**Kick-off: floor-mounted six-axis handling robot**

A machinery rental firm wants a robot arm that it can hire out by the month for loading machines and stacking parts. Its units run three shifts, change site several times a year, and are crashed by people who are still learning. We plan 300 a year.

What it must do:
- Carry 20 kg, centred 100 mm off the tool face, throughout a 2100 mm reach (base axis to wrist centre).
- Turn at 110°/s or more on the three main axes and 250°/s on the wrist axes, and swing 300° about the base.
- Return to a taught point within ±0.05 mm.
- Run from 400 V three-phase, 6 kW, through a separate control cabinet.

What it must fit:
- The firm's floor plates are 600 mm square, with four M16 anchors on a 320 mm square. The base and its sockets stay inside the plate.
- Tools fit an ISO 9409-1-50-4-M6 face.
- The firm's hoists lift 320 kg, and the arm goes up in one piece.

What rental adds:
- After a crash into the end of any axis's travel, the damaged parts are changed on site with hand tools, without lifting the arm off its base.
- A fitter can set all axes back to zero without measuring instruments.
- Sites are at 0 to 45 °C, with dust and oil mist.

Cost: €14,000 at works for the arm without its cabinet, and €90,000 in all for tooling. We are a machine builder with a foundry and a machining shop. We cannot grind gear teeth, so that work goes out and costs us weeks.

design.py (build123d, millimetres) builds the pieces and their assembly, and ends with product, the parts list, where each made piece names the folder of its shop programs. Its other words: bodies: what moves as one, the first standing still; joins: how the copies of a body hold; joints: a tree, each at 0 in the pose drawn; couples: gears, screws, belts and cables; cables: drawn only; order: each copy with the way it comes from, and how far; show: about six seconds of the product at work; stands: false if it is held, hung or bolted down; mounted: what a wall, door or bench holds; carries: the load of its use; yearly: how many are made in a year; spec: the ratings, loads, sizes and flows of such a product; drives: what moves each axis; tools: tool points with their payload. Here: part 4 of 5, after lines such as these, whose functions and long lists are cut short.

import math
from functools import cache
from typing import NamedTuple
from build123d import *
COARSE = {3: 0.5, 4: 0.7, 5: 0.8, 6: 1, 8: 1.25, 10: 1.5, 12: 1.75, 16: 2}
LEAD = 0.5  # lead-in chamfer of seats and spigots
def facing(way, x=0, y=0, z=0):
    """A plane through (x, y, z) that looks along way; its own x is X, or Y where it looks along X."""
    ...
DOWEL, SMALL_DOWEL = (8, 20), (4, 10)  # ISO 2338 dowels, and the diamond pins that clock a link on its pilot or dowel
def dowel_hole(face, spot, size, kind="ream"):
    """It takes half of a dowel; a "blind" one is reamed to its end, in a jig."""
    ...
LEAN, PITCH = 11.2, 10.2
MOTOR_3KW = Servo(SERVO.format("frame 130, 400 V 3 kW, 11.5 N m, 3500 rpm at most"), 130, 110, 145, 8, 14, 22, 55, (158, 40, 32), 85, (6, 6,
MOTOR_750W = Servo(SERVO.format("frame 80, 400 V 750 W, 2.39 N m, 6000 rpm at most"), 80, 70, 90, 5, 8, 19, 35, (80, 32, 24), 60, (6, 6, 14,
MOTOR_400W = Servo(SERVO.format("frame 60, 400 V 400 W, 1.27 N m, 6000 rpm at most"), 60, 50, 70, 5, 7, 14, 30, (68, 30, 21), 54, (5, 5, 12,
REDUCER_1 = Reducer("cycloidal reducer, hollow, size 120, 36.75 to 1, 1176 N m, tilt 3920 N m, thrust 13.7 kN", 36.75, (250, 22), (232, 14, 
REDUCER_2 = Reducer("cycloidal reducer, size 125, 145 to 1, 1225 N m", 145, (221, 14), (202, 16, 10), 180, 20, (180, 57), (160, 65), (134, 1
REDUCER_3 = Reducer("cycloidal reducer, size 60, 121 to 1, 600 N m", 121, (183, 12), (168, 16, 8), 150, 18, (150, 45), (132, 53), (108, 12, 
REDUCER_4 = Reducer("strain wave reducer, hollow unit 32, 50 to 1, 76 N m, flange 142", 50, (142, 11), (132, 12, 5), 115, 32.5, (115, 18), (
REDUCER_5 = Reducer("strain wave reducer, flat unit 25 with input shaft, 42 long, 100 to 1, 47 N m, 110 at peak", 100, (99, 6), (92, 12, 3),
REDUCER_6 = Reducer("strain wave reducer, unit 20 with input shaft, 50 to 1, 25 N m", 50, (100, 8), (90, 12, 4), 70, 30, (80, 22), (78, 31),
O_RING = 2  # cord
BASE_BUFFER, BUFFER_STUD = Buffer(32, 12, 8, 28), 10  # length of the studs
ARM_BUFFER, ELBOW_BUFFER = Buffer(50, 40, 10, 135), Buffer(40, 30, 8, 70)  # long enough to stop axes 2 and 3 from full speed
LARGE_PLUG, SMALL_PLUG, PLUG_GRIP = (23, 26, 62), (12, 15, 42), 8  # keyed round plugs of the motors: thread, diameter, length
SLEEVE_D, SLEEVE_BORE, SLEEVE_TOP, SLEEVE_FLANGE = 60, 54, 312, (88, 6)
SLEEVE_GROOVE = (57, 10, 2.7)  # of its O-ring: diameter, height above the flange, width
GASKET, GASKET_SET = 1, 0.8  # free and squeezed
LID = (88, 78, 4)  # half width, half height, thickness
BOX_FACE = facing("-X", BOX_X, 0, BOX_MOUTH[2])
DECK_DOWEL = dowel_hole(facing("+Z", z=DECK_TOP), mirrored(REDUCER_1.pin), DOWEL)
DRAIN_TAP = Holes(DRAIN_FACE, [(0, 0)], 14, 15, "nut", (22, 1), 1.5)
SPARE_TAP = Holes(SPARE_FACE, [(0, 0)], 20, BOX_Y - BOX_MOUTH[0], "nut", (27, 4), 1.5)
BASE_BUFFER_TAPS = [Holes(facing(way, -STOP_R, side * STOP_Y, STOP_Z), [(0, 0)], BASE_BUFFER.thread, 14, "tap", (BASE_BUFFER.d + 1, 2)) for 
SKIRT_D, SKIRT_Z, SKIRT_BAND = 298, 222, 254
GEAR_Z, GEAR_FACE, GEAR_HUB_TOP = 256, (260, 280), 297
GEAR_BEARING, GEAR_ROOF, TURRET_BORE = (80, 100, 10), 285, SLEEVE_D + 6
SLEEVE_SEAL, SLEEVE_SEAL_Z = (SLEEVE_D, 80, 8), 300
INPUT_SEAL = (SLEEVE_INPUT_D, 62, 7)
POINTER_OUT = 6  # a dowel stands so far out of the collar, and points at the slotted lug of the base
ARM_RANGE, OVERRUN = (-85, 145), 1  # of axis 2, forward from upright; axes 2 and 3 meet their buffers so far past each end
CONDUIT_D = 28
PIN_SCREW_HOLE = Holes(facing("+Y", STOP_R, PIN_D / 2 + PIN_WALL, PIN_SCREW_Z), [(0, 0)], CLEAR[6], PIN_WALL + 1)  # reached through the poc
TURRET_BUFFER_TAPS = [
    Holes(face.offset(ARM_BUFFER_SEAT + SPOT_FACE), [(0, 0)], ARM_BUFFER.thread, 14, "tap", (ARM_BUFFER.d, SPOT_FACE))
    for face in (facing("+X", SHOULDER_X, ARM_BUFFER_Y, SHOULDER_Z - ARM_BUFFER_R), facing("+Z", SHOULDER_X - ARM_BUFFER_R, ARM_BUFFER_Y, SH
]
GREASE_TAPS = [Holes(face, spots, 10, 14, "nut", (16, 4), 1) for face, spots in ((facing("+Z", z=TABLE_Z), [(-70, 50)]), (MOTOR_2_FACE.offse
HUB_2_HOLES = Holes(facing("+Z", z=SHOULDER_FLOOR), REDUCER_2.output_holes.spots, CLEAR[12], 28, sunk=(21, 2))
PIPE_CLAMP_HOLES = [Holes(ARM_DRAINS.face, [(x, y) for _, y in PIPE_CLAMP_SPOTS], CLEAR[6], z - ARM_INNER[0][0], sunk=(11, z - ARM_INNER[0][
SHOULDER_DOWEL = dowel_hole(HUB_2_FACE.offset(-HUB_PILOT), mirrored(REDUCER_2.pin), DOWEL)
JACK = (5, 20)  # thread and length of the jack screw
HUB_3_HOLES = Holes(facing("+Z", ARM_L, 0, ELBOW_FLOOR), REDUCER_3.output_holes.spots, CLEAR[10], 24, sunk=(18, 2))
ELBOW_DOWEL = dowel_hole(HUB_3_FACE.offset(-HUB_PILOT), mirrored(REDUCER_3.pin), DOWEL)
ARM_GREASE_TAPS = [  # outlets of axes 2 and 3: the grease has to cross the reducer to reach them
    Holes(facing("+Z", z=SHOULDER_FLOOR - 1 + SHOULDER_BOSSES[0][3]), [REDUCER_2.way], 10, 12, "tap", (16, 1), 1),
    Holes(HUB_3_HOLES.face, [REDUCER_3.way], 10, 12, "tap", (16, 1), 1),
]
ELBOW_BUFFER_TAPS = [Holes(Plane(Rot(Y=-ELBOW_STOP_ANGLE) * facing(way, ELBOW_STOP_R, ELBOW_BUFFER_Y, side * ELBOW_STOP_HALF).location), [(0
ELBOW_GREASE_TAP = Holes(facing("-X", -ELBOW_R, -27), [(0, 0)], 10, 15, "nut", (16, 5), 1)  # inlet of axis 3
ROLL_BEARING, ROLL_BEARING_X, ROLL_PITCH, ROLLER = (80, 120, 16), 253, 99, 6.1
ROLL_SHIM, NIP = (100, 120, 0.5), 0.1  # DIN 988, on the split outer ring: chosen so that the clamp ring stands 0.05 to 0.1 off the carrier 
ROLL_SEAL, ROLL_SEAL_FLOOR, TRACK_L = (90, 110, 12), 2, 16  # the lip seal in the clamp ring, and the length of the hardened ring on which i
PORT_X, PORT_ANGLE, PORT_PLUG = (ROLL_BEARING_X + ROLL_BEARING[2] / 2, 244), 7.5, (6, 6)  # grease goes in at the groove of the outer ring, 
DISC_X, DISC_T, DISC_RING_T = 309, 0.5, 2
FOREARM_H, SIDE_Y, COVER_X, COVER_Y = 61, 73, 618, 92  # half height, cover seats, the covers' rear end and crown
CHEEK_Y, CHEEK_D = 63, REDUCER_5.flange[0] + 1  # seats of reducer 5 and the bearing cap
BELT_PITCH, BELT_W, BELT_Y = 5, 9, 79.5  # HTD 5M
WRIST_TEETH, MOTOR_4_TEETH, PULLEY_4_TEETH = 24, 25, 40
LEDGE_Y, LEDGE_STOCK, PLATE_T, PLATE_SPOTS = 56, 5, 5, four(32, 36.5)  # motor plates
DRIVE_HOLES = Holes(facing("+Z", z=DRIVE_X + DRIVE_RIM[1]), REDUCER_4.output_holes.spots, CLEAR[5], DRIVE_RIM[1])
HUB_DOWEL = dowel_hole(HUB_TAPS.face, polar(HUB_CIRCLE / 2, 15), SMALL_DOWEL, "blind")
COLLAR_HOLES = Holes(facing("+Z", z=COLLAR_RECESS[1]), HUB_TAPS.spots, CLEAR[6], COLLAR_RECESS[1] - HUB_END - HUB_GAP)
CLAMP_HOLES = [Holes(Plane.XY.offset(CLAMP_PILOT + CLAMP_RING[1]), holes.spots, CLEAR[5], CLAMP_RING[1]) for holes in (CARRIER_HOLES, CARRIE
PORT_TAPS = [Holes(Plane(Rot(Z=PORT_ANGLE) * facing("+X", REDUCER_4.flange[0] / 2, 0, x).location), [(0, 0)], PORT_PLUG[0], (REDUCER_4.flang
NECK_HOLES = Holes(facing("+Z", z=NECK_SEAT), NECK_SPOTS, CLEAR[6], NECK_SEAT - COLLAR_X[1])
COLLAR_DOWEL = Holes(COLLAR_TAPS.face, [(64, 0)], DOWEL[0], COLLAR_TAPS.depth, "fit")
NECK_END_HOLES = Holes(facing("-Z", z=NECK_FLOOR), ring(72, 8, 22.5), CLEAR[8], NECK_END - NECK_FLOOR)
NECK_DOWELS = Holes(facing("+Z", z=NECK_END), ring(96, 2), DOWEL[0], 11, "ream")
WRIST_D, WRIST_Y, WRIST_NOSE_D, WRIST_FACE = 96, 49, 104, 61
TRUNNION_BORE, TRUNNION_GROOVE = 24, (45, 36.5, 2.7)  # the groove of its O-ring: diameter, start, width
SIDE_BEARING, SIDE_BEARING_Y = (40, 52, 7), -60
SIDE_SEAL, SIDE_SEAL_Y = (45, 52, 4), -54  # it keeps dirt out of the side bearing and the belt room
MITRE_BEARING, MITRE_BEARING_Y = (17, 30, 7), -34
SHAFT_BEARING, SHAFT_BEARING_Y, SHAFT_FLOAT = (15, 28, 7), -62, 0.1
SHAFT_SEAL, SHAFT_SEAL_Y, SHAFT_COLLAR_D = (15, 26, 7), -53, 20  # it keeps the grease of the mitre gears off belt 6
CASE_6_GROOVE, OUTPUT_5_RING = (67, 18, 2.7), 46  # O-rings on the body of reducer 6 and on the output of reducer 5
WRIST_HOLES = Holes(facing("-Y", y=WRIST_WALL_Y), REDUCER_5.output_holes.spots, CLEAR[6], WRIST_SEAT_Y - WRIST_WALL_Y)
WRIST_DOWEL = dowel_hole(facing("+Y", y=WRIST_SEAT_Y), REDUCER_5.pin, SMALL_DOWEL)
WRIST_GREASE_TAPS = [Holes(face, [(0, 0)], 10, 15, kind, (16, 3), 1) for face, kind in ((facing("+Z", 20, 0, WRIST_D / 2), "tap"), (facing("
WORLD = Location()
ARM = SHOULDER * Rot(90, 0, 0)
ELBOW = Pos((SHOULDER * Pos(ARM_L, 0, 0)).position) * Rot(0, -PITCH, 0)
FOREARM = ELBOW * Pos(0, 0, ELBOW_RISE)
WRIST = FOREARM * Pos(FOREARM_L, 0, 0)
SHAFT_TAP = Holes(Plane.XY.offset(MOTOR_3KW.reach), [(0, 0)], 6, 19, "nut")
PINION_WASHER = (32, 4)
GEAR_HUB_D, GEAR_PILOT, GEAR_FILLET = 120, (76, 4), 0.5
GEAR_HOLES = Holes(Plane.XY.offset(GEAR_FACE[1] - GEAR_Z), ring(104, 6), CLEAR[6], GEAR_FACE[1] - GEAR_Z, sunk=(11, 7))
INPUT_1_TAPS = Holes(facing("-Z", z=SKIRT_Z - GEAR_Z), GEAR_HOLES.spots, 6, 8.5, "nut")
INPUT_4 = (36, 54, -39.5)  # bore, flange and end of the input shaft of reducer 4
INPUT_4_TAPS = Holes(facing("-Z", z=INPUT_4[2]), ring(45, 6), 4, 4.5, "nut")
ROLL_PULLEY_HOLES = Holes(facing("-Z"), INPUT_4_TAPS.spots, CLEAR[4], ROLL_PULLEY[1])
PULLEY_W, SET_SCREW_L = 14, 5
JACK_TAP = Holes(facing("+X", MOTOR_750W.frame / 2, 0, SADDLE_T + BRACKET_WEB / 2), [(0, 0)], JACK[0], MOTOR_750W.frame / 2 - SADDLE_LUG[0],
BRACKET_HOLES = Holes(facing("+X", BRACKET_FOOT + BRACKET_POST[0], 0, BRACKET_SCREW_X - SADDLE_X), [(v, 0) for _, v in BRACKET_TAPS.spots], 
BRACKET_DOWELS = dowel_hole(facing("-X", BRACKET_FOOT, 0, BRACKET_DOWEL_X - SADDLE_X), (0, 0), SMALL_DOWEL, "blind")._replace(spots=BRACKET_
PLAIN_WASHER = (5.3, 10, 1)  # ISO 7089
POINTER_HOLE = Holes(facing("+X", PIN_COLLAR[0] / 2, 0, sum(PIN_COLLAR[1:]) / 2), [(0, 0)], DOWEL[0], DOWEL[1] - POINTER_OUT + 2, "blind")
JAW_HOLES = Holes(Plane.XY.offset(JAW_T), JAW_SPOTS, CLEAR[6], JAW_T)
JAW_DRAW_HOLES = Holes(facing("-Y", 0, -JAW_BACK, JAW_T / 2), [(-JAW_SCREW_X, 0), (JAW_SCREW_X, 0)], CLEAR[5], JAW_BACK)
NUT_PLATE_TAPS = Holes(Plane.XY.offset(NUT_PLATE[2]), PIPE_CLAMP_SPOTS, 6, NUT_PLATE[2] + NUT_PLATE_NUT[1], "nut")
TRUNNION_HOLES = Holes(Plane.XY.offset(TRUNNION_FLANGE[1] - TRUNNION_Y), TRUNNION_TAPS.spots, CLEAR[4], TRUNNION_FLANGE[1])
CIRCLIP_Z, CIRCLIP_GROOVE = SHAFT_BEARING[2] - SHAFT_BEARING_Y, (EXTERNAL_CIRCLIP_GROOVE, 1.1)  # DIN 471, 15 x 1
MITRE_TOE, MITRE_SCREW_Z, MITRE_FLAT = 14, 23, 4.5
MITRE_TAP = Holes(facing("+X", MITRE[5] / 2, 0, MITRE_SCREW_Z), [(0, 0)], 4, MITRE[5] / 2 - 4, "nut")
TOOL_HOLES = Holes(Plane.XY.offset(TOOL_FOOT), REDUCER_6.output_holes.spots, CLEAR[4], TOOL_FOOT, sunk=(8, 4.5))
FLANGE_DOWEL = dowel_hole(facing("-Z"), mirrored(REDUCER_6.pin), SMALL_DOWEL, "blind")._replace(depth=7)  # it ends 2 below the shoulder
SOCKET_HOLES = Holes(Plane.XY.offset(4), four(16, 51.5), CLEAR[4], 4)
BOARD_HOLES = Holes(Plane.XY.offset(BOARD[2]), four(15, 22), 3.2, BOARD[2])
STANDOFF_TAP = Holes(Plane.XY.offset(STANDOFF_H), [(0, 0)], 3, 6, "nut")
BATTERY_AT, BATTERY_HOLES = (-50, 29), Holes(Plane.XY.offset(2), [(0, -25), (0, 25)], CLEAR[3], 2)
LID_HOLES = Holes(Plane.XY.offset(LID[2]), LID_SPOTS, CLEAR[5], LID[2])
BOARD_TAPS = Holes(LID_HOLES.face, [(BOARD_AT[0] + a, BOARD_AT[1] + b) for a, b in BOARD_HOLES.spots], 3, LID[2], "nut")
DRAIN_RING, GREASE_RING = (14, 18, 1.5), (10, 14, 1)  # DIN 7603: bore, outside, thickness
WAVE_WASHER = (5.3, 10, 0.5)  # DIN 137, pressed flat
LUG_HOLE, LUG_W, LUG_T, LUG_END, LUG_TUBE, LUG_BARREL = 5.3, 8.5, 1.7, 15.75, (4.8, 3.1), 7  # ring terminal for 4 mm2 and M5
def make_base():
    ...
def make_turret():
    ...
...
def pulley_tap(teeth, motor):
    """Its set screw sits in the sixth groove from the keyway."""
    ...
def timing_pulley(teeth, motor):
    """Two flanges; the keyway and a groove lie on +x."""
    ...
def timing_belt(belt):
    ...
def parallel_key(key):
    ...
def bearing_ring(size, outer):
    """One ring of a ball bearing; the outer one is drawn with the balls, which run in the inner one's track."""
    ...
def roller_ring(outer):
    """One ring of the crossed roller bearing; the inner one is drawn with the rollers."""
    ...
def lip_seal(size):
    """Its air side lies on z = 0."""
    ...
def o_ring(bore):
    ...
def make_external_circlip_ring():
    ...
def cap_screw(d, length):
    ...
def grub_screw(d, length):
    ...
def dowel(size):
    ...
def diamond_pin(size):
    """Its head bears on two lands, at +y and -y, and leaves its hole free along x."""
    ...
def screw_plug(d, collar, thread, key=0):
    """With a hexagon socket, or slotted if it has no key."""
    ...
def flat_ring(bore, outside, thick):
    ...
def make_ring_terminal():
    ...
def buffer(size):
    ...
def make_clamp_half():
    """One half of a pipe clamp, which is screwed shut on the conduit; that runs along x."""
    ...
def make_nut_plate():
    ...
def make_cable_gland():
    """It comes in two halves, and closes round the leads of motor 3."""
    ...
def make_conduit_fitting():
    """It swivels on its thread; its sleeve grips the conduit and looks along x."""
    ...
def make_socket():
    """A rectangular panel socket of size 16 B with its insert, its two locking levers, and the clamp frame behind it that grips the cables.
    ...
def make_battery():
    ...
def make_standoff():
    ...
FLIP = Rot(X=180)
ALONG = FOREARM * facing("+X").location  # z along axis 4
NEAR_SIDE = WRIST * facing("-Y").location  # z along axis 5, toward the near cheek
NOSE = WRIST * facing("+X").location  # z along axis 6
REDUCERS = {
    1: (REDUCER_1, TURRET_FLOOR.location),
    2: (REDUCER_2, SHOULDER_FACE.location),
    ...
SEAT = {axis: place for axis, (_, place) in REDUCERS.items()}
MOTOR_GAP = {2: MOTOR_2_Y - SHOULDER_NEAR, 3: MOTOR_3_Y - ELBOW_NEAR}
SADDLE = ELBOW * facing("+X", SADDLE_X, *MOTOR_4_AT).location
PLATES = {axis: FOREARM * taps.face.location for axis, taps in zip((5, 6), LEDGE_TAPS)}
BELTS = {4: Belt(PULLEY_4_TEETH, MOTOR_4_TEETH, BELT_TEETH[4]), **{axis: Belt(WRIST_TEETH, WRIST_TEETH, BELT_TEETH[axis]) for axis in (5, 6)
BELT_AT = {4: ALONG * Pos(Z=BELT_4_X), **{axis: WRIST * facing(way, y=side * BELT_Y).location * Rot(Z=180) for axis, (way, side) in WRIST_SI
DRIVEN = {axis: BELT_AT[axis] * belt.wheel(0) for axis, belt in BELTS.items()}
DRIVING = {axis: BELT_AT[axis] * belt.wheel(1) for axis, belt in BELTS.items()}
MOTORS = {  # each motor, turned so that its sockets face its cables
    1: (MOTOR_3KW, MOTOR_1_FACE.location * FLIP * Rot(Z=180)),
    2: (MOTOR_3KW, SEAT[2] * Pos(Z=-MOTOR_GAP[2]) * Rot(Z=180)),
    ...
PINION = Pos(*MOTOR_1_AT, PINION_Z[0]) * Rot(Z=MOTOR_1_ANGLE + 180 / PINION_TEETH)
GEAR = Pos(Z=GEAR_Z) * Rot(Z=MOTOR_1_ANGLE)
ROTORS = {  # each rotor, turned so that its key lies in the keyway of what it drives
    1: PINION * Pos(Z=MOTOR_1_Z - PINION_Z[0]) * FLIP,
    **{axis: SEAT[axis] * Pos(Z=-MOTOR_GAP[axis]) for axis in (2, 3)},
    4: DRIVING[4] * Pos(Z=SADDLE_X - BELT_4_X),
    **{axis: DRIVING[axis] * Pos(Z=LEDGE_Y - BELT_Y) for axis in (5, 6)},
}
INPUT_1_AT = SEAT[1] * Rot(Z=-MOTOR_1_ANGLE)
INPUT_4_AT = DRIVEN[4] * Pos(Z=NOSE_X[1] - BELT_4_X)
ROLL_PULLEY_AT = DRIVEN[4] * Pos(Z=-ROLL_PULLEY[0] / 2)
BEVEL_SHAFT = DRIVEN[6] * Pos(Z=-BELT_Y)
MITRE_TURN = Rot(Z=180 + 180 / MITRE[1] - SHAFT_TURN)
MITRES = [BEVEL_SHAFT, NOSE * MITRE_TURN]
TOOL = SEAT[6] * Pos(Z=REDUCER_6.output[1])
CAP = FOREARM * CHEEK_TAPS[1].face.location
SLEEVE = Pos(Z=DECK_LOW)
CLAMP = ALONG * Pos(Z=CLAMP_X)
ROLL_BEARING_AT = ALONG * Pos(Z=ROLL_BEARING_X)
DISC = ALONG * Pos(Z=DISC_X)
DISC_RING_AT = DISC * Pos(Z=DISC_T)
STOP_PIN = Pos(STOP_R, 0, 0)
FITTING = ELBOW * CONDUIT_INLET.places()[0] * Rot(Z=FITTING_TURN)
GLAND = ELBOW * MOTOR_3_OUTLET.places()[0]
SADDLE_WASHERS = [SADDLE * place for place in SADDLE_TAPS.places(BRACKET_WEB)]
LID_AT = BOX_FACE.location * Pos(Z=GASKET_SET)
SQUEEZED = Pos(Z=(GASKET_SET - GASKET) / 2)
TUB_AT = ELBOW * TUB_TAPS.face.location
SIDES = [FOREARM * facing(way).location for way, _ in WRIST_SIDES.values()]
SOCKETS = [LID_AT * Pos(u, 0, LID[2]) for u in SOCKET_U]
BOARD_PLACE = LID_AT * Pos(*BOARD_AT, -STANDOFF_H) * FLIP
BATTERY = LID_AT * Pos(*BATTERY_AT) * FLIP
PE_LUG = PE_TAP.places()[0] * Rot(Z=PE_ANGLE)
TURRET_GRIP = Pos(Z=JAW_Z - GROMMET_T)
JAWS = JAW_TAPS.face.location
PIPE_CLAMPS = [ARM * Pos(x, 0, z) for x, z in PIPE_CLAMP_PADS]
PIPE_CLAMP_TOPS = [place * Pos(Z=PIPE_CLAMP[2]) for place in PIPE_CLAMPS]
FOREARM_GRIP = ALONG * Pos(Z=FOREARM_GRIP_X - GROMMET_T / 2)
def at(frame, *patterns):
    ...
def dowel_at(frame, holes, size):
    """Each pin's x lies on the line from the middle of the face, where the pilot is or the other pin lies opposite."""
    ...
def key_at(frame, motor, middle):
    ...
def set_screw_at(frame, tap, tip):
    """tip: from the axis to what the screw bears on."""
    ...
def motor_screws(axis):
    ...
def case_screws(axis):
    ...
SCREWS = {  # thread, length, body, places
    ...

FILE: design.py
    "Earth screw": (5, 10, "base", [PE_LUG * Pos(Z=LUG_T + WAVE_WASHER[2])]),
    "Lid screw": (5, 12, "base", at(LID_AT, LID_HOLES)),
    "Socket screw": (4, 8, "base", [place for socket in SOCKETS for place in at(socket, SOCKET_HOLES)]),
    "Board screw": (3, 6, "base", at(BOARD_PLACE, BOARD_HOLES)),
    "Battery screw": (3, 6, "base", at(BATTERY, BATTERY_HOLES)),
    "Reducer 1 screw": (10, 35, "turret", case_screws(1)),
    "Stop pin screw": (6, 30, "turret", at(WORLD, PIN_SCREW_HOLE)),
    "Jaw screw": (6, 20, "turret", at(JAWS, JAW_HOLES)),
    "Strap screw": (5, 30, "turret", at(JAWS, JAW_DRAW_HOLES)),
    "Gear screw": (6, 25, "input 1", at(GEAR, GEAR_HOLES)),
    "Pinion screw": (6, 25, "rotor 1", [PINION * Pos(Z=-PINION_WASHER[1]) * FLIP]),
    "Motor 1 screw": (8, 25, "turret", motor_screws(1)),
    "Reducer 2 screw": (10, 30, "turret", case_screws(2)),
    "Motor 2 screw": (8, 25, "turret", motor_screws(2)),
    "Shoulder screw": (12, 45, "upper arm", at(ARM, HUB_2_HOLES)),
    "Elbow screw": (10, 40, "upper arm", at(ARM, HUB_3_HOLES)),
    "Pipe clamp screw": (6, 55, "upper arm", at(ARM, *PIPE_CLAMP_HOLES)),
    "Reducer 3 screw": (8, 30, "elbow", case_screws(3)),
    "Motor 3 screw": (8, 30, "elbow", motor_screws(3)),
    "Reducer 4 screw": (5, 80, "elbow", at(CLAMP, CLAMP_HOLES[0])),
    "Clamp ring screw": (5, 20, "elbow", at(CLAMP, CLAMP_HOLES[1])),
    "Pulley screw": (4, 25, "input 4", at(ROLL_PULLEY_AT, ROLL_PULLEY_HOLES)),
    "Motor 4 screw": (5, 16, "elbow", motor_screws(4)),
    "Saddle screw": (5, 16, "elbow", [washer * Pos(Z=PLAIN_WASHER[2]) for washer in SADDLE_WASHERS]),
    "Bracket screw": (5, 40, "elbow", at(SADDLE, BRACKET_HOLES)),
    "Elbow cover screw": (4, 14, "elbow", at(TUB_AT * Pos(Z=GASKET_SET), TUB_COVER_HOLES)),
    "Drive sleeve screw": (5, 10, "forearm", at(ALONG, DRIVE_HOLES)),
    "Collar screw": (6, 25, "forearm", at(ALONG, COLLAR_HOLES)),
    "Inner disc screw": (5, 10, "forearm", at(DISC_RING_AT, disc_holes(0, DISC_RING_T))),
    "Outer disc screw": (4, 12, "forearm", at(DISC_RING_AT, disc_holes(1, DISC_RING_T))),
    "Neck screw": (6, 20, "forearm", at(ALONG, NECK_HOLES)),
    "Forearm screw": (8, 65, "forearm", at(ALONG, NECK_END_HOLES)),
    "Reducer 5 screw": (3, 14, "forearm", case_screws(5)),
    "Cap screw": (3, 14, "forearm", at(CAP, REDUCER_5.case_holes)),
    "Motor 5 screw": (5, 12, "forearm", motor_screws(5)),
    "Motor 6 screw": (5, 12, "forearm", motor_screws(6)),
    "Plate 5 screw": (5, 16, "forearm", [PLATES[5] * Pos(u, v, PLATE_T) for u, v in PLATE_SPOTS]),
    "Plate 6 screw": (5, 16, "forearm", [PLATES[6] * Pos(u, v, PLATE_T) for u, v in PLATE_SPOTS]),
    "Far cover screw": (4, 16, "forearm", at(SIDES[0], COVER_HOLES)),
    "Near cover screw": (4, 16, "forearm", at(SIDES[1], COVER_HOLES)),
    "Wrist screw": (6, 16, "wrist", at(WRIST, WRIST_HOLES)),
    "Trunnion screw": (4, 14, "wrist", at(NEAR_SIDE, TRUNNION_HOLES)),
    "Reducer 6 screw": (4, 25, "wrist", case_screws(6)),
    "Flange screw": (4, 12, "flange", at(TOOL, TOOL_HOLES)),
}
PAINTED_SCREWS = ("Reducer 2 screw", "Reducer 3 screw", "Jaw screw", "Strap screw", "Shoulder screw", "Elbow screw", "Neck screw", "Far cover screw", "Near cover screw", "Elbow cover screw")
IN_GROOVE = Pos(Z=-0.375 * O_RING)
O_RINGS = {  # bore, body, place
    **{f"Case {n} O ring": (REDUCERS[n][0].body + 3, body, SEAT[n] * FLIP * IN_GROOVE) for n, body in ((1, "turret"), (2, "turret"), (3, "elbow"), (4, "elbow"))},
    **{f"Output {n} O ring": (REDUCERS[n][0].ring_bore, body, SEAT[n] * Pos(Z=REDUCERS[n][0].output[1]) * IN_GROOVE) for n, body in ((1, "base"), (2, "upper arm"), (3, "upper arm"))},
    **{f"Motor {n} O ring": (MOTORS[n][0].pilot + 3, body, MOTORS[n][1] * IN_GROOVE) for n, body in ((1, "turret"), (2, "turret"), (3, "elbow"))},
    "Sleeve O ring": (SLEEVE_GROOVE[0], "base", SLEEVE * Pos(Z=SLEEVE_GROOVE[1] + SLEEVE_GROOVE[2] / 2)),
    "Trunnion O ring": (TRUNNION_GROOVE[0], "wrist", NEAR_SIDE * Pos(Z=TRUNNION_GROOVE[1] + TRUNNION_GROOVE[2] / 2)),
    "Output 5 O ring": (OUTPUT_5_RING, "wrist", SEAT[5] * REDUCER_5.output_holes.face.location * IN_GROOVE),
    "Case 6 O ring": (CASE_6_GROOVE[0], "wrist", SEAT[6] * Pos(Z=CASE_6_GROOVE[2] / 2 - CASE_6_GROOVE[1])),
}
DRAIN_PORT = at(WORLD, DRAIN_TAP)[0]
GREASE_PORTS = at(WORLD, *GREASE_TAPS) + at(ARM, *ARM_GREASE_TAPS) + at(ELBOW, ELBOW_GREASE_TAP) + at(WRIST, *WRIST_GREASE_TAPS)
BASE_BUFFERS = at(WORLD, *BASE_BUFFER_TAPS)
ARM_BUFFERS, ELBOW_BUFFERS = at(WORLD, *TURRET_BUFFER_TAPS), at(ELBOW, *ELBOW_BUFFER_TAPS)
DOWEL_AT, *DIAMOND_PINS = [place for frame, holes in ((ALONG, NECK_DOWELS), (WORLD, DECK_DOWEL), (ARM, SHOULDER_DOWEL), (ARM, ELBOW_DOWEL), (ALONG, COLLAR_DOWEL)) for place in dowel_at(frame, holes, DOWEL)]
SMALL_DOWEL_AT, *SMALL_DIAMOND_PINS = [place for frame, holes in ((SADDLE, BRACKET_DOWELS), (SEAT[4], dowel_hole(REDUCER_4.output_holes.face, REDUCER_4.pin, SMALL_DOWEL)), (ALONG, HUB_DOWEL), (WRIST, WRIST_DOWEL), (TOOL, FLANGE_DOWEL)) for place in dowel_at(frame, holes, SMALL_DOWEL)]
POINTER = STOP_PIN * POINTER_HOLE.places(POINTER_OUT - DOWEL[1])[0]
PORT_PLUGS = [ALONG * tap.places(-LEAD)[0] for tap in PORT_TAPS]
JACK_AT = at(SADDLE, JACK_TAP)[0]
PLUGS = {(axis, which): place * socket_mouth(axis, which).location for axis, (_, place) in MOTORS.items() for which in (0, 1)}
PULLEYS = [DRIVING[5], DRIVEN[5], DRIVING[6], DRIVEN[6]]
WRIST_KEYS = [key_at(ROTORS[5], MOTOR_400W, MOTOR_400W.key[3]), key_at(DRIVEN[5], MOTOR_400W, 0), key_at(ROTORS[6], MOTOR_400W, MOTOR_400W.key[3]), key_at(DRIVEN[6], MOTOR_400W, 0)]
SET_SCREWS = [
    *(set_screw_at(place, pulley_tap(WRIST_TEETH, MOTOR_400W), MOTOR_400W.shaft / 2) for place in PULLEYS),
    set_screw_at(DRIVING[4], pulley_tap(MOTOR_4_TEETH, MOTOR_750W), MOTOR_750W.shaft / 2),
    *(set_screw_at(place, MITRE_TAP, MITRE_FLAT) for place in MITRES),
]
MITRE_BEARING_AT, SHAFT_BEARING_AT = (NEAR_SIDE * Pos(Z=-y) for y in (MITRE_BEARING_Y, SHAFT_BEARING_Y))
INPUT_SEALS = [MOTORS[axis][1] * Pos(Z=12) for axis in (2, 3)]


def screws(name):
    d, length, _, places = SCREWS[name]
    return [place * cap_screw(d, length) for place in places]


def copies(places, piece):
    return [place * piece for place in places]


def seal_ring(name):
    return O_RINGS[name][2] * o_ring(O_RINGS[name][0])


if __name__ == "__main__":
    assembly = Compound(children=[
        WORLD * make_base(),  # Base-1
        SLEEVE * make_cable_sleeve(),  # Cable sleeve-1
        BOX_FACE.location * SQUEEZED * make_lid_gasket(),  # Lid gasket-1
        LID_AT * make_box_lid(),  # Box lid-1
        SOCKETS[0] * make_socket(),  # Power socket-1
        SOCKETS[1] * make_socket(),  # Signal socket-1
        *copies([LID_AT * Pos(u, v) * FLIP for u, v in BOARD_TAPS.spots], make_standoff()),  # Standoff
        BOARD_PLACE * make_battery_board(),  # Battery board-1
        BATTERY * make_battery(),  # Battery pack-1
        DRAIN_PORT * flat_ring(*DRAIN_RING),  # Drain ring-1
        DRAIN_PORT * Pos(Z=DRAIN_RING[2]) * screw_plug(DRAIN_TAP.d, 19, 12, 6),  # Drain plug-1
        PE_LUG * make_ring_terminal(),  # Earth terminal-1
        PE_LUG * Pos(Z=LUG_T) * flat_ring(*WAVE_WASHER),  # Earth washer-1
        *copies(at(WORLD, SPARE_TAP), screw_plug(SPARE_TAP.d, 24, 10)),  # Blanking plug
        *copies(BASE_BUFFERS, buffer(BASE_BUFFER)),  # Base buffer
        *copies(ARM_BUFFERS, buffer(ARM_BUFFER)),  # Arm buffer
        *copies(ELBOW_BUFFERS, buffer(ELBOW_BUFFER)),  # Elbow buffer
        WORLD * make_turret(),  # Turret-1
        STOP_PIN * make_stop_pin(),  # Stop pin-1
        POINTER * dowel(DOWEL),  # Pointer-1
        *copies(GREASE_PORTS, flat_ring(*GREASE_RING)),  # Grease ring
        *copies([port * Pos(Z=GREASE_RING[2]) for port in GREASE_PORTS], screw_plug(10, 14, 8, 5)),  # Grease plug
        TURRET_GRIP * make_turret_grommet(),  # Turret grommet-1
        JAWS * make_turret_clamp(),  # Turret clamp-1
        JAWS * make_clamp_strap(),  # Clamp strap-1
        *copies(PIPE_CLAMPS + [top * FLIP for top in PIPE_CLAMP_TOPS], make_clamp_half()),  # Clamp half
        *copies(PIPE_CLAMP_TOPS, make_nut_plate()),  # Nut plate
        FOREARM_GRIP * make_forearm_grommet(),  # Forearm grommet-1
        Pos(Z=SLEEVE_SEAL_Z + SLEEVE_SEAL[2]) * FLIP * lip_seal(SLEEVE_SEAL),  # Sleeve seal-1
        *copies(INPUT_SEALS, lip_seal(INPUT_SEAL)),  # Input seal
        Pos(Z=GEAR_HUB_TOP) * FLIP * bearing_ring(GEAR_BEARING, True),  # Gear bearing outer ring-1
        Pos(Z=GEAR_HUB_TOP) * FLIP * bearing_ring(GEAR_BEARING, False),  # Gear bearing inner ring-1
        GEAR * make_centre_gear(),  # Centre gear-1
        PINION * make_pinion(),  # Pinion-1
        PINION * FLIP * make_pinion_washer(),  # Pinion washer-1
        ARM * make_upper_arm(),  # Upper arm-1
        ELBOW * make_elbow_housing(),  # Elbow housing-1
        TUB_AT * SQUEEZED * make_elbow_gasket(),  # Elbow gasket-1
        TUB_AT * Pos(Z=GASKET_SET) * make_elbow_cover(),  # Elbow cover-1
        FITTING * make_conduit_fitting(),  # Conduit fitting-1
        GLAND * make_cable_gland(),  # Cable gland-1
        JACK_AT * grub_screw(*JACK),  # Belt adjuster-1
        *copies(SADDLE_WASHERS, flat_ring(*PLAIN_WASHER)),  # Saddle washer
        SADDLE * make_motor_bracket(),  # Motor bracket-1
        SADDLE * make_motor_saddle(),  # Motor saddle-1
        ROLL_PULLEY_AT * make_roll_pulley(),  # Roll pulley-1
        DRIVING[4] * timing_pulley(MOTOR_4_TEETH, MOTOR_750W),  # Motor 4 pulley-1
        ALONG * make_bearing_carrier(),  # Bearing carrier-1
        CLAMP * make_clamp_ring(),  # Clamp ring-1
        ROLL_BEARING_AT * roller_ring(True),  # Roll bearing outer ring-1
        ROLL_BEARING_AT * roller_ring(False),  # Roll bearing inner ring-1
        ALONG * make_roll_hub(),  # Roll hub-1
        ROLL_BEARING_AT * Pos(Z=ROLL_BEARING[2]) * flat_ring(*ROLL_SHIM),  # Roll shim-1
        ROLL_BEARING_AT * Pos(Z=ROLL_BEARING[2]) * make_seal_track(),  # Seal track-1
        CLAMP * Pos(Z=ROLL_SEAL_FLOOR + ROLL_SEAL[2]) * FLIP * lip_seal(ROLL_SEAL),  # Roll seal-1
        *copies(PORT_PLUGS, grub_screw(*PORT_PLUG)),  # Port plug
        ALONG * make_drive_sleeve(),  # Drive sleeve-1
        DISC * make_drive_disc(),  # Drive disc-1
        DISC_RING_AT * make_inner_disc_ring(),  # Inner disc ring-1
        DISC_RING_AT * make_outer_disc_ring(),  # Outer disc ring-1
        ALONG * make_collar(),  # Collar-1
        ALONG * make_cable_tube(),  # Cable tube-1
        ALONG * make_neck(),  # Neck-1
        DOWEL_AT * dowel(DOWEL),  # Dowel-1
        SMALL_DOWEL_AT * dowel(SMALL_DOWEL),  # Small dowel-1
        *copies(DIAMOND_PINS, diamond_pin(DOWEL)),  # Diamond pin
        *copies(SMALL_DIAMOND_PINS, diamond_pin(SMALL_DOWEL)),  # Small diamond pin
        FOREARM * make_forearm(),  # Forearm-1
        *copies([side * Pos(Z=SIDE_Y) * SQUEEZED for side in SIDES], make_side_gasket()),  # Side gasket
        *copies(SIDES, make_side_cover()),  # Side cover
        *copies(PLATES.values(), make_motor_plate()),  # Motor plate
        *copies(PULLEYS, timing_pulley(WRIST_TEETH, MOTOR_400W)),  # Wrist pulley
        BELT_AT[4] * timing_belt(BELTS[4]),  # Belt 4-1
        BELT_AT[5] * timing_belt(BELTS[5]),  # Belt 5-1
        BELT_AT[6] * timing_belt(BELTS[6]),  # Belt 6-1
        WRIST * make_wrist_body(),  # Wrist body-1
        NEAR_SIDE * make_trunnion(),  # Trunnion-1
        CAP * make_bearing_cap(),  # Bearing cap-1
        NEAR_SIDE * Pos(Z=-SIDE_BEARING_Y) * bearing_ring(SIDE_BEARING, True),  # Side bearing outer ring-1

        NEAR_SIDE * Pos(Z=-SIDE_BEARING_Y) * bearing_ring(SIDE_BEARING, False),  # Side bearing inner ring-1
        NEAR_SIDE * Pos(Z=-SIDE_SEAL_Y) * lip_seal(SIDE_SEAL),  # Side seal-1
        NEAR_SIDE * Pos(Z=-SHAFT_SEAL_Y) * FLIP * lip_seal(SHAFT_SEAL),  # Shaft seal-1
        MITRE_BEARING_AT * bearing_ring(MITRE_BEARING, True),  # Mitre bearing outer ring-1
        MITRE_BEARING_AT * bearing_ring(MITRE_BEARING, False),  # Mitre bearing inner ring-1
        SHAFT_BEARING_AT * bearing_ring(SHAFT_BEARING, True),  # Shaft bearing outer ring-1
        SHAFT_BEARING_AT * bearing_ring(SHAFT_BEARING, False),  # Shaft bearing inner ring-1
        BEVEL_SHAFT * make_bevel_shaft(),  # Bevel shaft-1
        BEVEL_SHAFT * Pos(Z=CIRCLIP_Z) * make_external_circlip_ring(),  # Circlip-1
        *copies(MITRES, make_mitre_gear()),  # Mitre gear
        NOSE * Pos(Z=WRIST_FACE) * make_nose_ring(),  # Nose ring-1
        TOOL * make_tool_flange(),  # Tool flange-1
        *copies([key_at(ROTORS[axis], MOTOR_3KW, MOTOR_3KW.key[3]) for axis in (1, 2, 3)], parallel_key(MOTOR_3KW.key)),  # Large key
        key_at(ROTORS[4], MOTOR_750W, MOTOR_750W.key[3]) * parallel_key(MOTOR_750W.key),  # Motor 4 key-1
        *copies(WRIST_KEYS, parallel_key(MOTOR_400W.key)),  # Wrist key
        *copies(SET_SCREWS, grub_screw(4, SET_SCREW_L)),  # Set screw
        *copies([PLUGS[axis, 0] for axis in (1, 2, 3)], motor_plug(LARGE_PLUG)),  # Large power plug
        *copies([PLUGS[axis, 0] for axis in (4, 5, 6)], motor_plug(SMALL_PLUG)),  # Power plug
        *copies([PLUGS[axis, 1] for axis in MOTORS], motor_plug(SMALL_PLUG)),  # Encoder plug
        MOTORS[1][1] * motor_stator(1),  # Motor 1 stator-1
        MOTORS[1][1] * motor_brake(MOTORS[1][0]),  # Motor 1 brake-1
        MOTORS[1][1] * motor_encoder(1),  # Motor 1 encoder-1
        ROTORS[1] * motor_rotor(MOTORS[1][0]),  # Motor 1 rotor-1
        MOTORS[2][1] * motor_stator(2),  # Motor 2 stator-1
        MOTORS[2][1] * motor_brake(MOTORS[2][0]),  # Motor 2 brake-1
        MOTORS[2][1] * motor_encoder(2),  # Motor 2 encoder-1
        ROTORS[2] * motor_rotor(MOTORS[2][0]),  # Motor 2 rotor-1
        MOTORS[3][1] * motor_stator(3),  # Motor 3 stator-1
        MOTORS[3][1] * motor_brake(MOTORS[3][0]),  # Motor 3 brake-1
        MOTORS[3][1] * motor_encoder(3),  # Motor 3 encoder-1
        ROTORS[3] * motor_rotor(MOTORS[3][0]),  # Motor 3 rotor-1
        MOTORS[4][1] * motor_stator(4),  # Motor 4 stator-1
        MOTORS[4][1] * motor_brake(MOTORS[4][0]),  # Motor 4 brake-1
        MOTORS[4][1] * motor_encoder(4),  # Motor 4 encoder-1
        ROTORS[4] * motor_rotor(MOTORS[4][0]),  # Motor 4 rotor-1
        MOTORS[5][1] * motor_stator(5),  # Motor 5 stator-1
        MOTORS[5][1] * motor_brake(MOTORS[5][0]),  # Motor 5 brake-1
        MOTORS[5][1] * motor_encoder(5),  # Motor 5 encoder-1
        ROTORS[5] * motor_rotor(MOTORS[5][0]),  # Motor 5 rotor-1
        MOTORS[6][1] * motor_stator(6),  # Motor 6 stator-1
        MOTORS[6][1] * motor_brake(MOTORS[6][0]),  # Motor 6 brake-1
        MOTORS[6][1] * motor_encoder(6),  # Motor 6 encoder-1
        ROTORS[6] * motor_rotor(MOTORS[6][0]),  # Motor 6 rotor-1
        SEAT[1] * reducer_case(REDUCER_1),  # Reducer 1 case-1
        SEAT[1] * reducer_output(REDUCER_1),  # Reducer 1 output-1
        INPUT_1_AT * hollow_input(REDUCER_1, SLEEVE_D + 4, GEAR_HUB_D, SKIRT_Z - GEAR_Z, INPUT_1_TAPS),  # Reducer 1 input-1
        SEAT[2] * reducer_case(REDUCER_2),  # Reducer 2 case-1
        SEAT[2] * Rot(Z=90 + LEAN) * reducer_output(REDUCER_2),  # Reducer 2 output-1
        SEAT[2] * sleeve_input(REDUCER_2, MOTOR_GAP[2]),  # Reducer 2 input-1
        SEAT[3] * reducer_case(REDUCER_3),  # Reducer 3 case-1
        SEAT[3] * Rot(Z=90 + LEAN - PITCH) * reducer_output(REDUCER_3),  # Reducer 3 output-1
        SEAT[3] * sleeve_input(REDUCER_3, MOTOR_GAP[3]),  # Reducer 3 input-1
        SEAT[4] * reducer_case(REDUCER_4),  # Reducer 4 case-1
        SEAT[4] * reducer_output(REDUCER_4),  # Reducer 4 output-1
        INPUT_4_AT * hollow_input(REDUCER_4, *INPUT_4, INPUT_4_TAPS),  # Reducer 4 input-1
        SEAT[5] * reducer_case(REDUCER_5),  # Reducer 5 case-1
        SEAT[5] * reducer_output(REDUCER_5),  # Reducer 5 output-1
        DRIVEN[5] * Pos(Z=CHEEK_Y - BELT_Y) * make_bend_input(),  # Reducer 5 input-1
        SEAT[6] * reducer_case(REDUCER_6),  # Reducer 6 case-1
        SEAT[6] * reducer_output(REDUCER_6),  # Reducer 6 output-1
        SEAT[6] * MITRE_TURN * make_flange_input(),  # Reducer 6 input-1
        seal_ring("Case 1 O ring"),  # Case 1 O ring-1
        seal_ring("Case 2 O ring"),  # Case 2 O ring-1
        seal_ring("Case 3 O ring"),  # Case 3 O ring-1
        seal_ring("Case 4 O ring"),  # Case 4 O ring-1
        seal_ring("Output 1 O ring"),  # Output 1 O ring-1
        seal_ring("Output 2 O ring"),  # Output 2 O ring-1
        seal_ring("Output 3 O ring"),  # Output 3 O ring-1
        seal_ring("Motor 1 O ring"),  # Motor 1 O ring-1
        seal_ring("Motor 2 O ring"),  # Motor 2 O ring-1
        seal_ring("Motor 3 O ring"),  # Motor 3 O ring-1
        seal_ring("Sleeve O ring"),  # Sleeve O ring-1
        seal_ring("Trunnion O ring"),  # Trunnion O ring-1
        seal_ring("Output 5 O ring"),  # Output 5 O ring-1
        seal_ring("Case 6 O ring"),  # Case 6 O ring-1
        *screws("Deck screw"),  # Deck screw
        *screws("Sleeve screw"),  # Sleeve screw
        *screws("Earth screw"),  # Earth screw
        *screws("Lid screw"),  # Lid screw
        *screws("Socket screw"),  # Socket screw
        *screws("Board screw"),  # Board screw
        *screws("Battery screw"),  # Battery screw
        *screws("Reducer 1 screw"),  # Reducer 1 screw
        *screws("Stop pin screw"),  # Stop pin screw
        *screws("Jaw screw"),  # Jaw screw
        *screws("Strap screw"),  # Strap screw
        *screws("Gear screw"),  # Gear screw
        *screws("Pinion screw"),  # Pinion screw
        *screws("Motor 1 screw"),  # Motor 1 screw
        *screws("Reducer 2 screw"),  # Reducer 2 screw
        *screws("Motor 2 screw"),  # Motor 2 screw
        *screws("Shoulder screw"),  # Shoulder screw
        *screws("Elbow screw"),  # Elbow screw
        *screws("Pipe clamp screw"),  # Pipe clamp screw
        *screws("Reducer 3 screw"),  # Reducer 3 screw
        *screws("Motor 3 screw"),  # Motor 3 screw
        *screws("Reducer 4 screw"),  # Reducer 4 screw
        *screws("Clamp ring screw"),  # Clamp ring screw
        *screws("Pulley screw"),  # Pulley screw
        *screws("Motor 4 screw"),  # Motor 4 screw
        *screws("Saddle screw"),  # Saddle screw
        *screws("Bracket screw"),  # Bracket screw
        *screws("Elbow cover screw"),  # Elbow cover screw
        *screws("Collar screw"),  # Collar screw
        *screws("Drive sleeve screw"),  # Drive sleeve screw
        *screws("Inner disc screw"),  # Inner disc screw
        *screws("Outer disc screw"),  # Outer disc screw
        *screws("Neck screw"),  # Neck screw
        *screws("Forearm screw"),  # Forearm screw
        *screws("Reducer 5 screw"),  # Reducer 5 screw
        *screws("Cap screw"),  # Cap screw
        *screws("Motor 5 screw"),  # Motor 5 screw
        *screws("Motor 6 screw"),  # Motor 6 screw
        *screws("Plate 5 screw"),  # Plate 5 screw
        *screws("Plate 6 screw"),  # Plate 6 screw
        *screws("Far cover screw"),  # Far cover screw
        *screws("Near cover screw"),  # Near cover screw
        *screws("Wrist screw"),  # Wrist screw
        *screws("Trunnion screw"),  # Trunnion screw
        *screws("Reducer 6 screw"),  # Reducer 6 screw
        *screws("Flange screw"),  # Flange screw
    ])

# ---------------------------------------------------------------- the product

ORANGE, GREY, MOTOR_GREY = "#ea5208 paint", "#8e93a1 paint", "#6b6d7a paint"
LINKS = ["base", "turret", "upper arm", "elbow", "forearm", "wrist", "flange"]
CARRIER = {1: "turret", 2: "turret", 3: "elbow", 4: "elbow", 5: "forearm", 6: "wrist"}  # of each reducer's case
OUTPUT = {1: "base", 2: "upper arm", 3: "upper arm", 4: "forearm", 5: "wrist", 6: "flange"}
MOTOR_ON = {**CARRIER, 6: "forearm"}
INPUT = {1: "input 1", 2: "rotor 2", 3: "rotor 3", 4: "input 4", 5: "input 5", 6: "input 6"}
MOTOR_PARTS, REDUCER_PARTS = ("stator", "rotor", "brake", "encoder"), ("case", "output", "input")


def made(name, material, finish):
    return {name: {"folder": name.lower().replace(" ", "_"), "material": material, "finish": finish}}


def bought(name, material, finish, grams, *threads):
    return {"bought": name, "material": material, "finish": finish, "grams": grams, **({"threads": list(threads)} if threads else {})}


def stud(d, pitch, length):
    return {"male": True, "d": d, "pitch": pitch, "from": (0, 0, 0), "to": (0, 0, -length)}


def plug_thread(mouth, size, male):
    return {"male": male, "d": size[0], "pitch": 1, "from": tuple(mouth.origin), "to": tuple(mouth.offset(-PLUG_GRIP).origin)}


def motor_pieces(axis):
    motor = MOTORS[axis][0]
    threads = {part: [plug_thread(socket_mouth(axis, which), plug_size(axis, which), True)] for which, part in enumerate(("stator", "encoder"))}
    threads["rotor"] = SHAFT_TAP.threads() if motor is MOTOR_3KW else []
    return {f"Motor {axis} {part}": bought(motor.name, "steel", "bright steel" if part == "rotor" else MOTOR_GREY, grams, *threads.get(part, [])) for part, grams in zip(MOTOR_PARTS, motor.grams)}


def plug_name(axis, which):
    return f"Encoder plug-{axis}" if which else f"Large power plug-{axis}" if axis < 4 else f"Power plug-{axis - 3}"


def reducer_pieces(axis):
    reducer = REDUCERS[axis][0]
    finish = ORANGE if axis in (2, 3) else "blackened steel"
    taps = {"output": reducer.output_holes.threads(), "input": {1: INPUT_1_TAPS.threads(), 4: INPUT_4_TAPS.threads()}.get(axis, [])}
    return {f"Reducer {axis} {part}": bought(reducer.name, "alloy steel", "bright steel" if part == "input" else finish, grams, *taps.get(part, [])) for part, grams in zip(REDUCER_PARTS, reducer.grams)}


def bearing_pieces(name, catalogue, grams):
    return {f"{name} {which} ring": bought(catalogue, "bearing steel", "ground steel", grams * share) for which, share in (("outer", 0.6), ("inner", 0.4))}


def names(piece, *numbers):
    return [f"{piece}-{n}" for n in numbers or (1,)]


def one(*pieces):
    return [f"{piece}-1" for piece in pieces]


def every(screw):
    return names(screw, *range(1, len(SCREWS[screw][3]) + 1))


def rings(bearing, n=1):
    return [f"{bearing} outer ring-{n}", f"{bearing} inner ring-{n}"]


def spot(frame, *point):
    return tuple((frame * Pos(*point)).position)


def way(frame, *direction):
    return tuple((Vector(spot(frame, *direction)) - frame.position).normalized())


pieces = {
    **made("Base", "cast iron", GREY),
    **made("Turret", "ductile iron", ORANGE),
    **made("Upper arm", "ductile iron", ORANGE),
    **made("Elbow housing", "aluminium A356", ORANGE),  # the foundry treats the A356 castings to T6
    **made("Elbow cover", "aluminium A356", ORANGE),
    **made("Forearm", "aluminium A356", ORANGE),
    **made("Side cover", "aluminium A356", ORANGE),
    **made("Wrist body", "aluminium A356", ORANGE),
    **made("Collar", "aluminium 6061-T6", ORANGE),
    **made("Neck", "aluminium 6061-T6", ORANGE),
    **made("Cable sleeve", "steel C45", "blackened steel"),
    **made("Cable tube", "acetal (POM)", "white plastic"),
    **made("Stop pin", "alloy steel 42CrMo4", ORANGE),
    **made("Bearing carrier", "aluminium 6061-T6", "aluminium"),
    **made("Clamp ring", "steel C45", "blackened steel"),
    **made("Roll hub", "alloy steel 42CrMo4", "blackened steel"),
    **made("Seal track", "alloy steel 42CrMo4", "ground steel"),
    **made("Drive sleeve", "alloy steel 42CrMo4", "blackened steel"),
    **made("Drive disc", "spring steel", "blackened spring steel"),
    **made("Inner disc ring", "mild steel S235", "zinc steel"),
    **made("Outer disc ring", "mild steel S235", "zinc steel"),
    **made("Pinion", "case-hardening steel 16MnCr5", "ground steel"),
    **made("Centre gear", "case-hardening steel 16MnCr5", "ground steel"),
    **made("Pinion washer", "mild steel S235", "zinc steel"),
    **made("Roll pulley", "aluminium 6061-T6", "aluminium"),
    **made("Motor saddle", "aluminium 6061-T6", "aluminium"),
    **made("Motor bracket", "aluminium 6061-T6", "aluminium"),
    **made("Motor plate", "mild steel S235", "zinc steel"),
    **made("Trunnion", "steel C45", "blackened steel"),
    **made("Bearing cap", "aluminium 6061-T6", "aluminium"),
    **made("Bevel shaft", "steel C45", "blackened steel"),
    **made("Nose ring", "aluminium 6061-T6", "aluminium"),
    **made("Tool flange", "steel C45", "nickel"),
    **made("Box lid", "mild steel S235", GREY),
    **made("Lid gasket", "rubber NBR", "black rubber"),
    **made("Elbow gasket", "rubber NBR", "black rubber"),
    **made("Side gasket", "rubber NBR", "black rubber"),
    **made("Turret grommet", "rubber NBR", "black rubber"),
    **made("Forearm grommet", "rubber NBR", "black rubber"),
    **made("Battery board", "FR4", "green"),
    **made("Turret clamp", "mild steel S235", ORANGE),
    **made("Clamp strap", "mild steel S235", ORANGE),
    **{name: piece for axis in MOTORS for name, piece in (motor_pieces(axis) | reducer_pieces(axis)).items()},
    **bearing_pieces("Gear bearing", "thin section bearing 80 x 100 x 10, radial", 150),
    **bearing_pieces("Roll bearing", "crossed roller bearing 80 x 120 x 16, split outer ring with grease groove, 42.1 kN", 700),
    **bearing_pieces("Side bearing", "thin section bearing 40 x 52 x 7, radial, 3.4 kN, sealed 2RS", 32),
    **bearing_pieces("Mitre bearing", "deep groove ball bearing 6903 C3, 17 x 30 x 7", 18),
    **bearing_pieces("Shaft bearing", "deep groove ball bearing 6902-2RS C3, 15 x 28 x 7", 16),
    **{f"Belt {axis}": bought(f"timing belt round-tooth 5 mm, 9 wide, endless, {belt.teeth * BELT_PITCH} long, {belt.teeth} teeth", "rubber", "black rubber", 0.15 * belt.teeth) | {"flexible": True} for axis, belt in BELTS.items()},
    "Motor 4 pulley": bought("timing pulley HTD 5M, 25 teeth, 9 mm belt, bore 19, keyway", "aluminium 6061", "aluminium", 32, *pulley_tap(MOTOR_4_TEETH, MOTOR_750W).threads()),
    "Wrist pulley": bought("timing pulley HTD 5M, 24 teeth, 9 mm belt, bore 14, keyway", "aluminium 6061", "aluminium", 33, *pulley_tap(WRIST_TEETH, MOTOR_400W).threads()),
    "Mitre gear": bought("mitre gear, module 1.5, 20 teeth, hardened, bore 10", "steel C45", "blackened steel", 48, *MITRE_TAP.threads()),
    "Large key": bought("parallel key DIN6885 A 6 x 6 x 32, steel C45", "steel C45", "bright steel", 8.7),
    "Motor 4 key": bought("parallel key DIN6885 A 6 x 6 x 14, steel C45", "steel C45", "bright steel", 3.6),
    "Wrist key": bought("parallel key DIN6885 A 5 x 5 x 12, steel C45", "steel C45", "bright steel", 2.1),
    "Circlip": bought("shaft circlip DIN 471 15 x 1, groove 14.3 x 1.1", "spring steel", "blackened spring steel", 0.718) | {"flexible": True},
    "Sleeve seal": bought("rotary shaft seal 60 x 80 x 8, type A, nbr", "rubber", "black rubber", 38),
    "Input seal": bought("rotary shaft seal 40 x 62 x 7, type A, nbr", "rubber", "black rubber", 27),
    "Shaft seal": bought("rotary shaft seal 15 x 26 x 7, type A, nbr", "rubber", "black rubber", 5),
    "Side seal": bought("rotary shaft seal 45 x 52 x 4, type G, nbr", "rubber", "black rubber", 4),
    "Roll seal": bought("rotary shaft seal 90 x 110 x 12, type A, nbr", "rubber", "black rubber", 83),
    "Roll shim": bought("shim ring DIN 988 100 x 120 x 0.5, made up to suit from 0.1, 0.15, 0.2 and 0.3", "steel C45", "bright steel", 13.6),
    "Clamp half": bought(f"half of a pipe clamp DIN 3015-1, size 4, ribbed, for {CONDUIT_D} mm", "PP", "black plastic", 16),
    "Nut plate": bought("plate DIN 3015-1, size 4, with two M6 nuts", "mild steel S235", "zinc steel", 52, *NUT_PLATE_TAPS.threads()),
    "Drain plug": bought("screw plug DIN908 M14x1.5, steel, hexagon socket 6", "mild steel S235", "zinc steel", 18, stud(14, 1.5, 12)),
    "Grease plug": bought("screw plug DIN908 M10x1, steel, hexagon socket 5", "mild steel S235", ORANGE, 7, stud(10, 1, 8)),
    "Drain ring": bought("flat sealing ring DIN 7603 14 x 18 x 1.5, aluminium, for M14", "aluminium", "aluminium", 0.4),
    "Grease ring": bought("flat sealing ring DIN 7603 10 x 14 x 1, aluminium, for M10", "aluminium", "aluminium", 0.2),
    "Belt adjuster": {"bought": f"ISO4026 M{JACK[0]}x{JACK[1]}"},
    "Port plug": {"bought": f"ISO4026 M{PORT_PLUG[0]}x{PORT_PLUG[1]}"},
    "Saddle washer": {"bought": "ISO7089 M5"},
    "Pointer": {"bought": f"ISO2338 {DOWEL[0]}x{DOWEL[1]}", "finish": ORANGE},
    "Earth terminal": bought("bare ring terminal 4 mm2, M5", "copper, tinned", "tin", 1.5),
    "Earth washer": {"bought": "DIN137 M5"},
    "Blanking plug": bought("slotted blanking plug M20x1.5 with O-ring, brass", "brass", GREY, 30, stud(20, 1.5, 10)),
    **{name: bought(f"polyurethane stop buffer {size.d} x {size.high}, 95 Shore A, with M{size.thread} stud", "rubber", finish, size.grams, stud(size.thread, COARSE[size.thread], BUFFER_STUD)) for name, size, finish in (("Base buffer", BASE_BUFFER, "black rubber"), ("Arm buffer", ARM_BUFFER, ORANGE), ("Elbow buffer", ELBOW_BUFFER, ORANGE))},
    "Conduit fitting": bought(f"90 degree swivel conduit fitting M32x1.5 for {CONDUIT_D} mm conduit, divisible, with strain relief", "PA6", "black plastic", 70, stud(32, 1.5, 10)),
    "Cable gland": bought("split cable gland M32x1.5, insert for an 8 and a 5 mm cable", "PA6", "black plastic", 28, stud(32, 1.5, 10)),
    "Large power plug": bought("round plug M23, keyed, 6 poles, 630 V 28 A", "zinc", "nickel", 110, plug_thread(Plane.XY, LARGE_PLUG, False)),
    "Power plug": bought("round plug M12, keyed, 6 poles, 630 V 8 A", "PA6", "black plastic", 22, plug_thread(Plane.XY, SMALL_PLUG, False)),
    "Encoder plug": bought("round plug M12, keyed, 8 poles, shielded, 30 V 2 A", "PA6", "black plastic", 20, plug_thread(Plane.XY, SMALL_PLUG, False)),
    "Power socket": bought("rectangular panel socket 16 B, 40 poles and earth, 500 V 16 A, keyed, with two locking levers, flange gasket and cable clamp frame", "aluminium", "grey paint", 260),
    "Signal socket": bought("rectangular panel socket 16 B, 72 poles, 250 V 10 A, keyed, with two locking levers, flange gasket and cable clamp frame", "aluminium", "grey paint", 250),
    "Battery pack": bought("primary lithium battery pack 3.6 V 2.4 Ah in a holder, fused, with lead and plug", "ABS", "black plastic", 48),
    "Standoff": bought("hexagon standoff M3 x 8, male and female, brass", "brass", "brass", 1.6, stud(3, 0.5, LID[2]), *STANDOFF_TAP.threads()),
    **{name: {"bought": f"ISO2338 {d}x{long}"} for name, (d, long) in (("Dowel", DOWEL), ("Small dowel", SMALL_DOWEL))},
    **{name: bought(f"diamond locating pin {d} x {long}, hardened, shank p6, head e7", "alloy steel", "ground steel", grams) for name, (d, long), grams in (("Diamond pin", DOWEL, 6.5), ("Small diamond pin", SMALL_DOWEL, 0.8))},
    "Set screw": {"bought": f"ISO4026 M4x{SET_SCREW_L}"},
    **{name: {"bought": f"ORING {bore}x{O_RING}"} for name, (bore, _, _) in O_RINGS.items()},
    **{name: {"bought": f"ISO4762 M{d}x{length}", "finish": ORANGE if name in PAINTED_SCREWS else "zinc steel" if name == "Flange screw" else "blackened steel"} for name, (d, length, _, _) in SCREWS.items()},
}


def greased(*numbers):
    return names("Grease ring", *numbers) + names("Grease plug", *numbers)


bodies = {
    "base": one("Base") + names("Diamond pin", 2),
    "turret": one("Turret", "Stop pin", "Pointer", "Turret grommet", "Turret clamp", "Clamp strap", "Sleeve seal", "Input seal", "Gear bearing outer ring") + greased(1, 2) + names("Arm buffer", 1, 2),
    "upper arm": one("Upper arm") + names("Clamp half", 1, 2, 3, 4) + names("Nut plate", 1, 2) + greased(3, 4) + names("Diamond pin", 3, 4),
    "elbow": one("Elbow housing", "Elbow gasket", "Elbow cover", "Conduit fitting", "Cable gland", "Motor bracket", "Motor saddle", "Belt adjuster", "Belt 4", "Bearing carrier", "Clamp ring", "Roll shim", "Roll seal", "Roll bearing outer ring") + names("Input seal", 2) + one("Small dowel", "Small diamond pin") + greased(5) + [name for piece in ("Elbow buffer", "Port plug", "Saddle washer") for name in names(piece, 1, 2)],
    "forearm": one("Drive sleeve", "Drive disc", "Inner disc ring", "Outer disc ring", "Roll hub", "Roll bearing inner ring", "Seal track", "Collar", "Cable tube", "Neck", "Forearm", "Forearm grommet", "Bearing cap", "Side bearing outer ring", "Side seal", "Belt 5", "Belt 6") + one("Dowel") + names("Diamond pin", 1, 5) + names("Small diamond pin", 2, 3) + [name for piece in ("Side gasket", "Side cover", "Motor plate") for name in names(piece, 1, 2)],
    "wrist": one("Wrist body", "Trunnion", "Side bearing inner ring", "Nose ring", "Mitre bearing outer ring", "Shaft bearing outer ring", "Shaft seal") + greased(6, 7) + names("Small diamond pin", 4),
    "flange": one("Tool flange") + names("Small diamond pin", 5),
    "input 1": one("Centre gear", "Gear bearing inner ring"),
    "rotor 1": one("Pinion", "Pinion washer", "Large key"),
    "rotor 2": ["Large key-2"],
    "rotor 3": ["Large key-3"],
    "input 4": one("Roll pulley"),
    "rotor 4": one("Motor 4 pulley", "Motor 4 key") + ["Set screw-5"],
    "rotor 5": ["Wrist pulley-1", "Wrist key-1", "Set screw-1"],
    "input 5": ["Wrist pulley-2", "Wrist key-2", "Set screw-2"],
    "rotor 6": ["Wrist pulley-3", "Wrist key-3", "Set screw-3"],
    "bevel shaft": ["Wrist pulley-4", "Wrist key-4", "Set screw-4", "Set screw-6", *one("Bevel shaft", "Circlip", "Mitre gear", "Mitre bearing inner ring", "Shaft bearing inner ring")],
    "input 6": ["Mitre gear-2", "Set screw-7"],
}
for axis in MOTORS:
    for part in MOTOR_PARTS:
        bodies[f"rotor {axis}" if part == "rotor" else MOTOR_ON[axis]].append(f"Motor {axis} {part}-1")
    for part, body in zip(REDUCER_PARTS, (CARRIER, OUTPUT, INPUT)):
        bodies[body[axis]].append(f"Reducer {axis} {part}-1")
    bodies[MOTOR_ON[axis]] += [plug_name(axis, which) for which in (0, 1)]
for name, (_, _, body, _) in SCREWS.items():
    bodies[body] += every(name)
for name, (_, body, _) in O_RINGS.items():
    bodies[body] += one(name)


def hinge(name, on, moves, frame, *limits):
    return {"name": name, "type": "hinge", "on": on, "moves": moves, "at": tuple(frame.position), "axis": way(frame, 0, 0, 1), **({"range": limits} if limits else {})}


# A drive is rated at its reducer's torque, or at its motor's through the gearing at 80 % where that is less (axis 3).
# Stretched level, with 20 kg 100 mm off the flange, axes 2 to 5 hold 1223, 495, 45 and 45 N m.
# The controller's load model sets each ramp so that no axis, moving or holding, passes its peak torque: 0.3 s close in, and 0.5 s
#   stretched with 20 kg, when axis 2 takes 2090 N m and axis 5 takes 98. That load may be held level at full reach or pass there, not cycle there.
# Axis 1 meets its buffers at 166 degrees. In a crash at full speed and reach the stop pin bends by about 33 mm at 25 kN and takes up the 820 J,
#   with 140 MPa on its seat. Its cross screw is then undone, and it is drawn down past the base and renewed.
# Axes 2 and 3 meet theirs 1 degree past each end of the range. From full speed with 20 kg they take up 490 J in 20 mm and 230 J in 15 mm,
#   half their height, with 55 and 30 kN at most; they are renewed after such a crash.
# Axes 4 to 6 have the controller's limits only. The robot works inside a guarded cell, anchored to its floor.
AXES = {
    1: (Pos(Z=SKIRT_Z), (-165, 165), 1176, 2450, 150),
    2: (SEAT[2] * FLIP, tuple(LEAN + end for end in ARM_RANGE), 1225, 3060, 130),
    3: (SEAT[3] * FLIP, (-189, 75), 550, 1500, 160),
    4: (SEAT[4], (-180, 180), 76, 216, 300),
    5: (WRIST * facing("+Y").location, (-125, 125), 47, 110, 300),
    6: (SEAT[6], (-360, 360), 25, 56, 400),
}
joints = [
    *(hinge(f"axis {n}", LINKS[n - 1], LINKS[n], frame, *limits) for n, (frame, limits, *_) in AXES.items()),
    *(hinge(f"rotor {n}", MOTOR_ON[n], f"rotor {n}", ROTORS[n]) for n in MOTORS),
    *(hinge(f"input {n}", CARRIER[n], f"input {n}", SEAT[n]) for n in (1, 4, 5, 6)),
    hinge("bevel shaft", "wrist", "bevel shaft", MITRE_BEARING_AT),
]
SENSE = {1: 1, 2: -1, 3: 1, 4: -1, 5: -1, 6: -1}  # of each reducer's input about its own z, for a positive turn of the axis
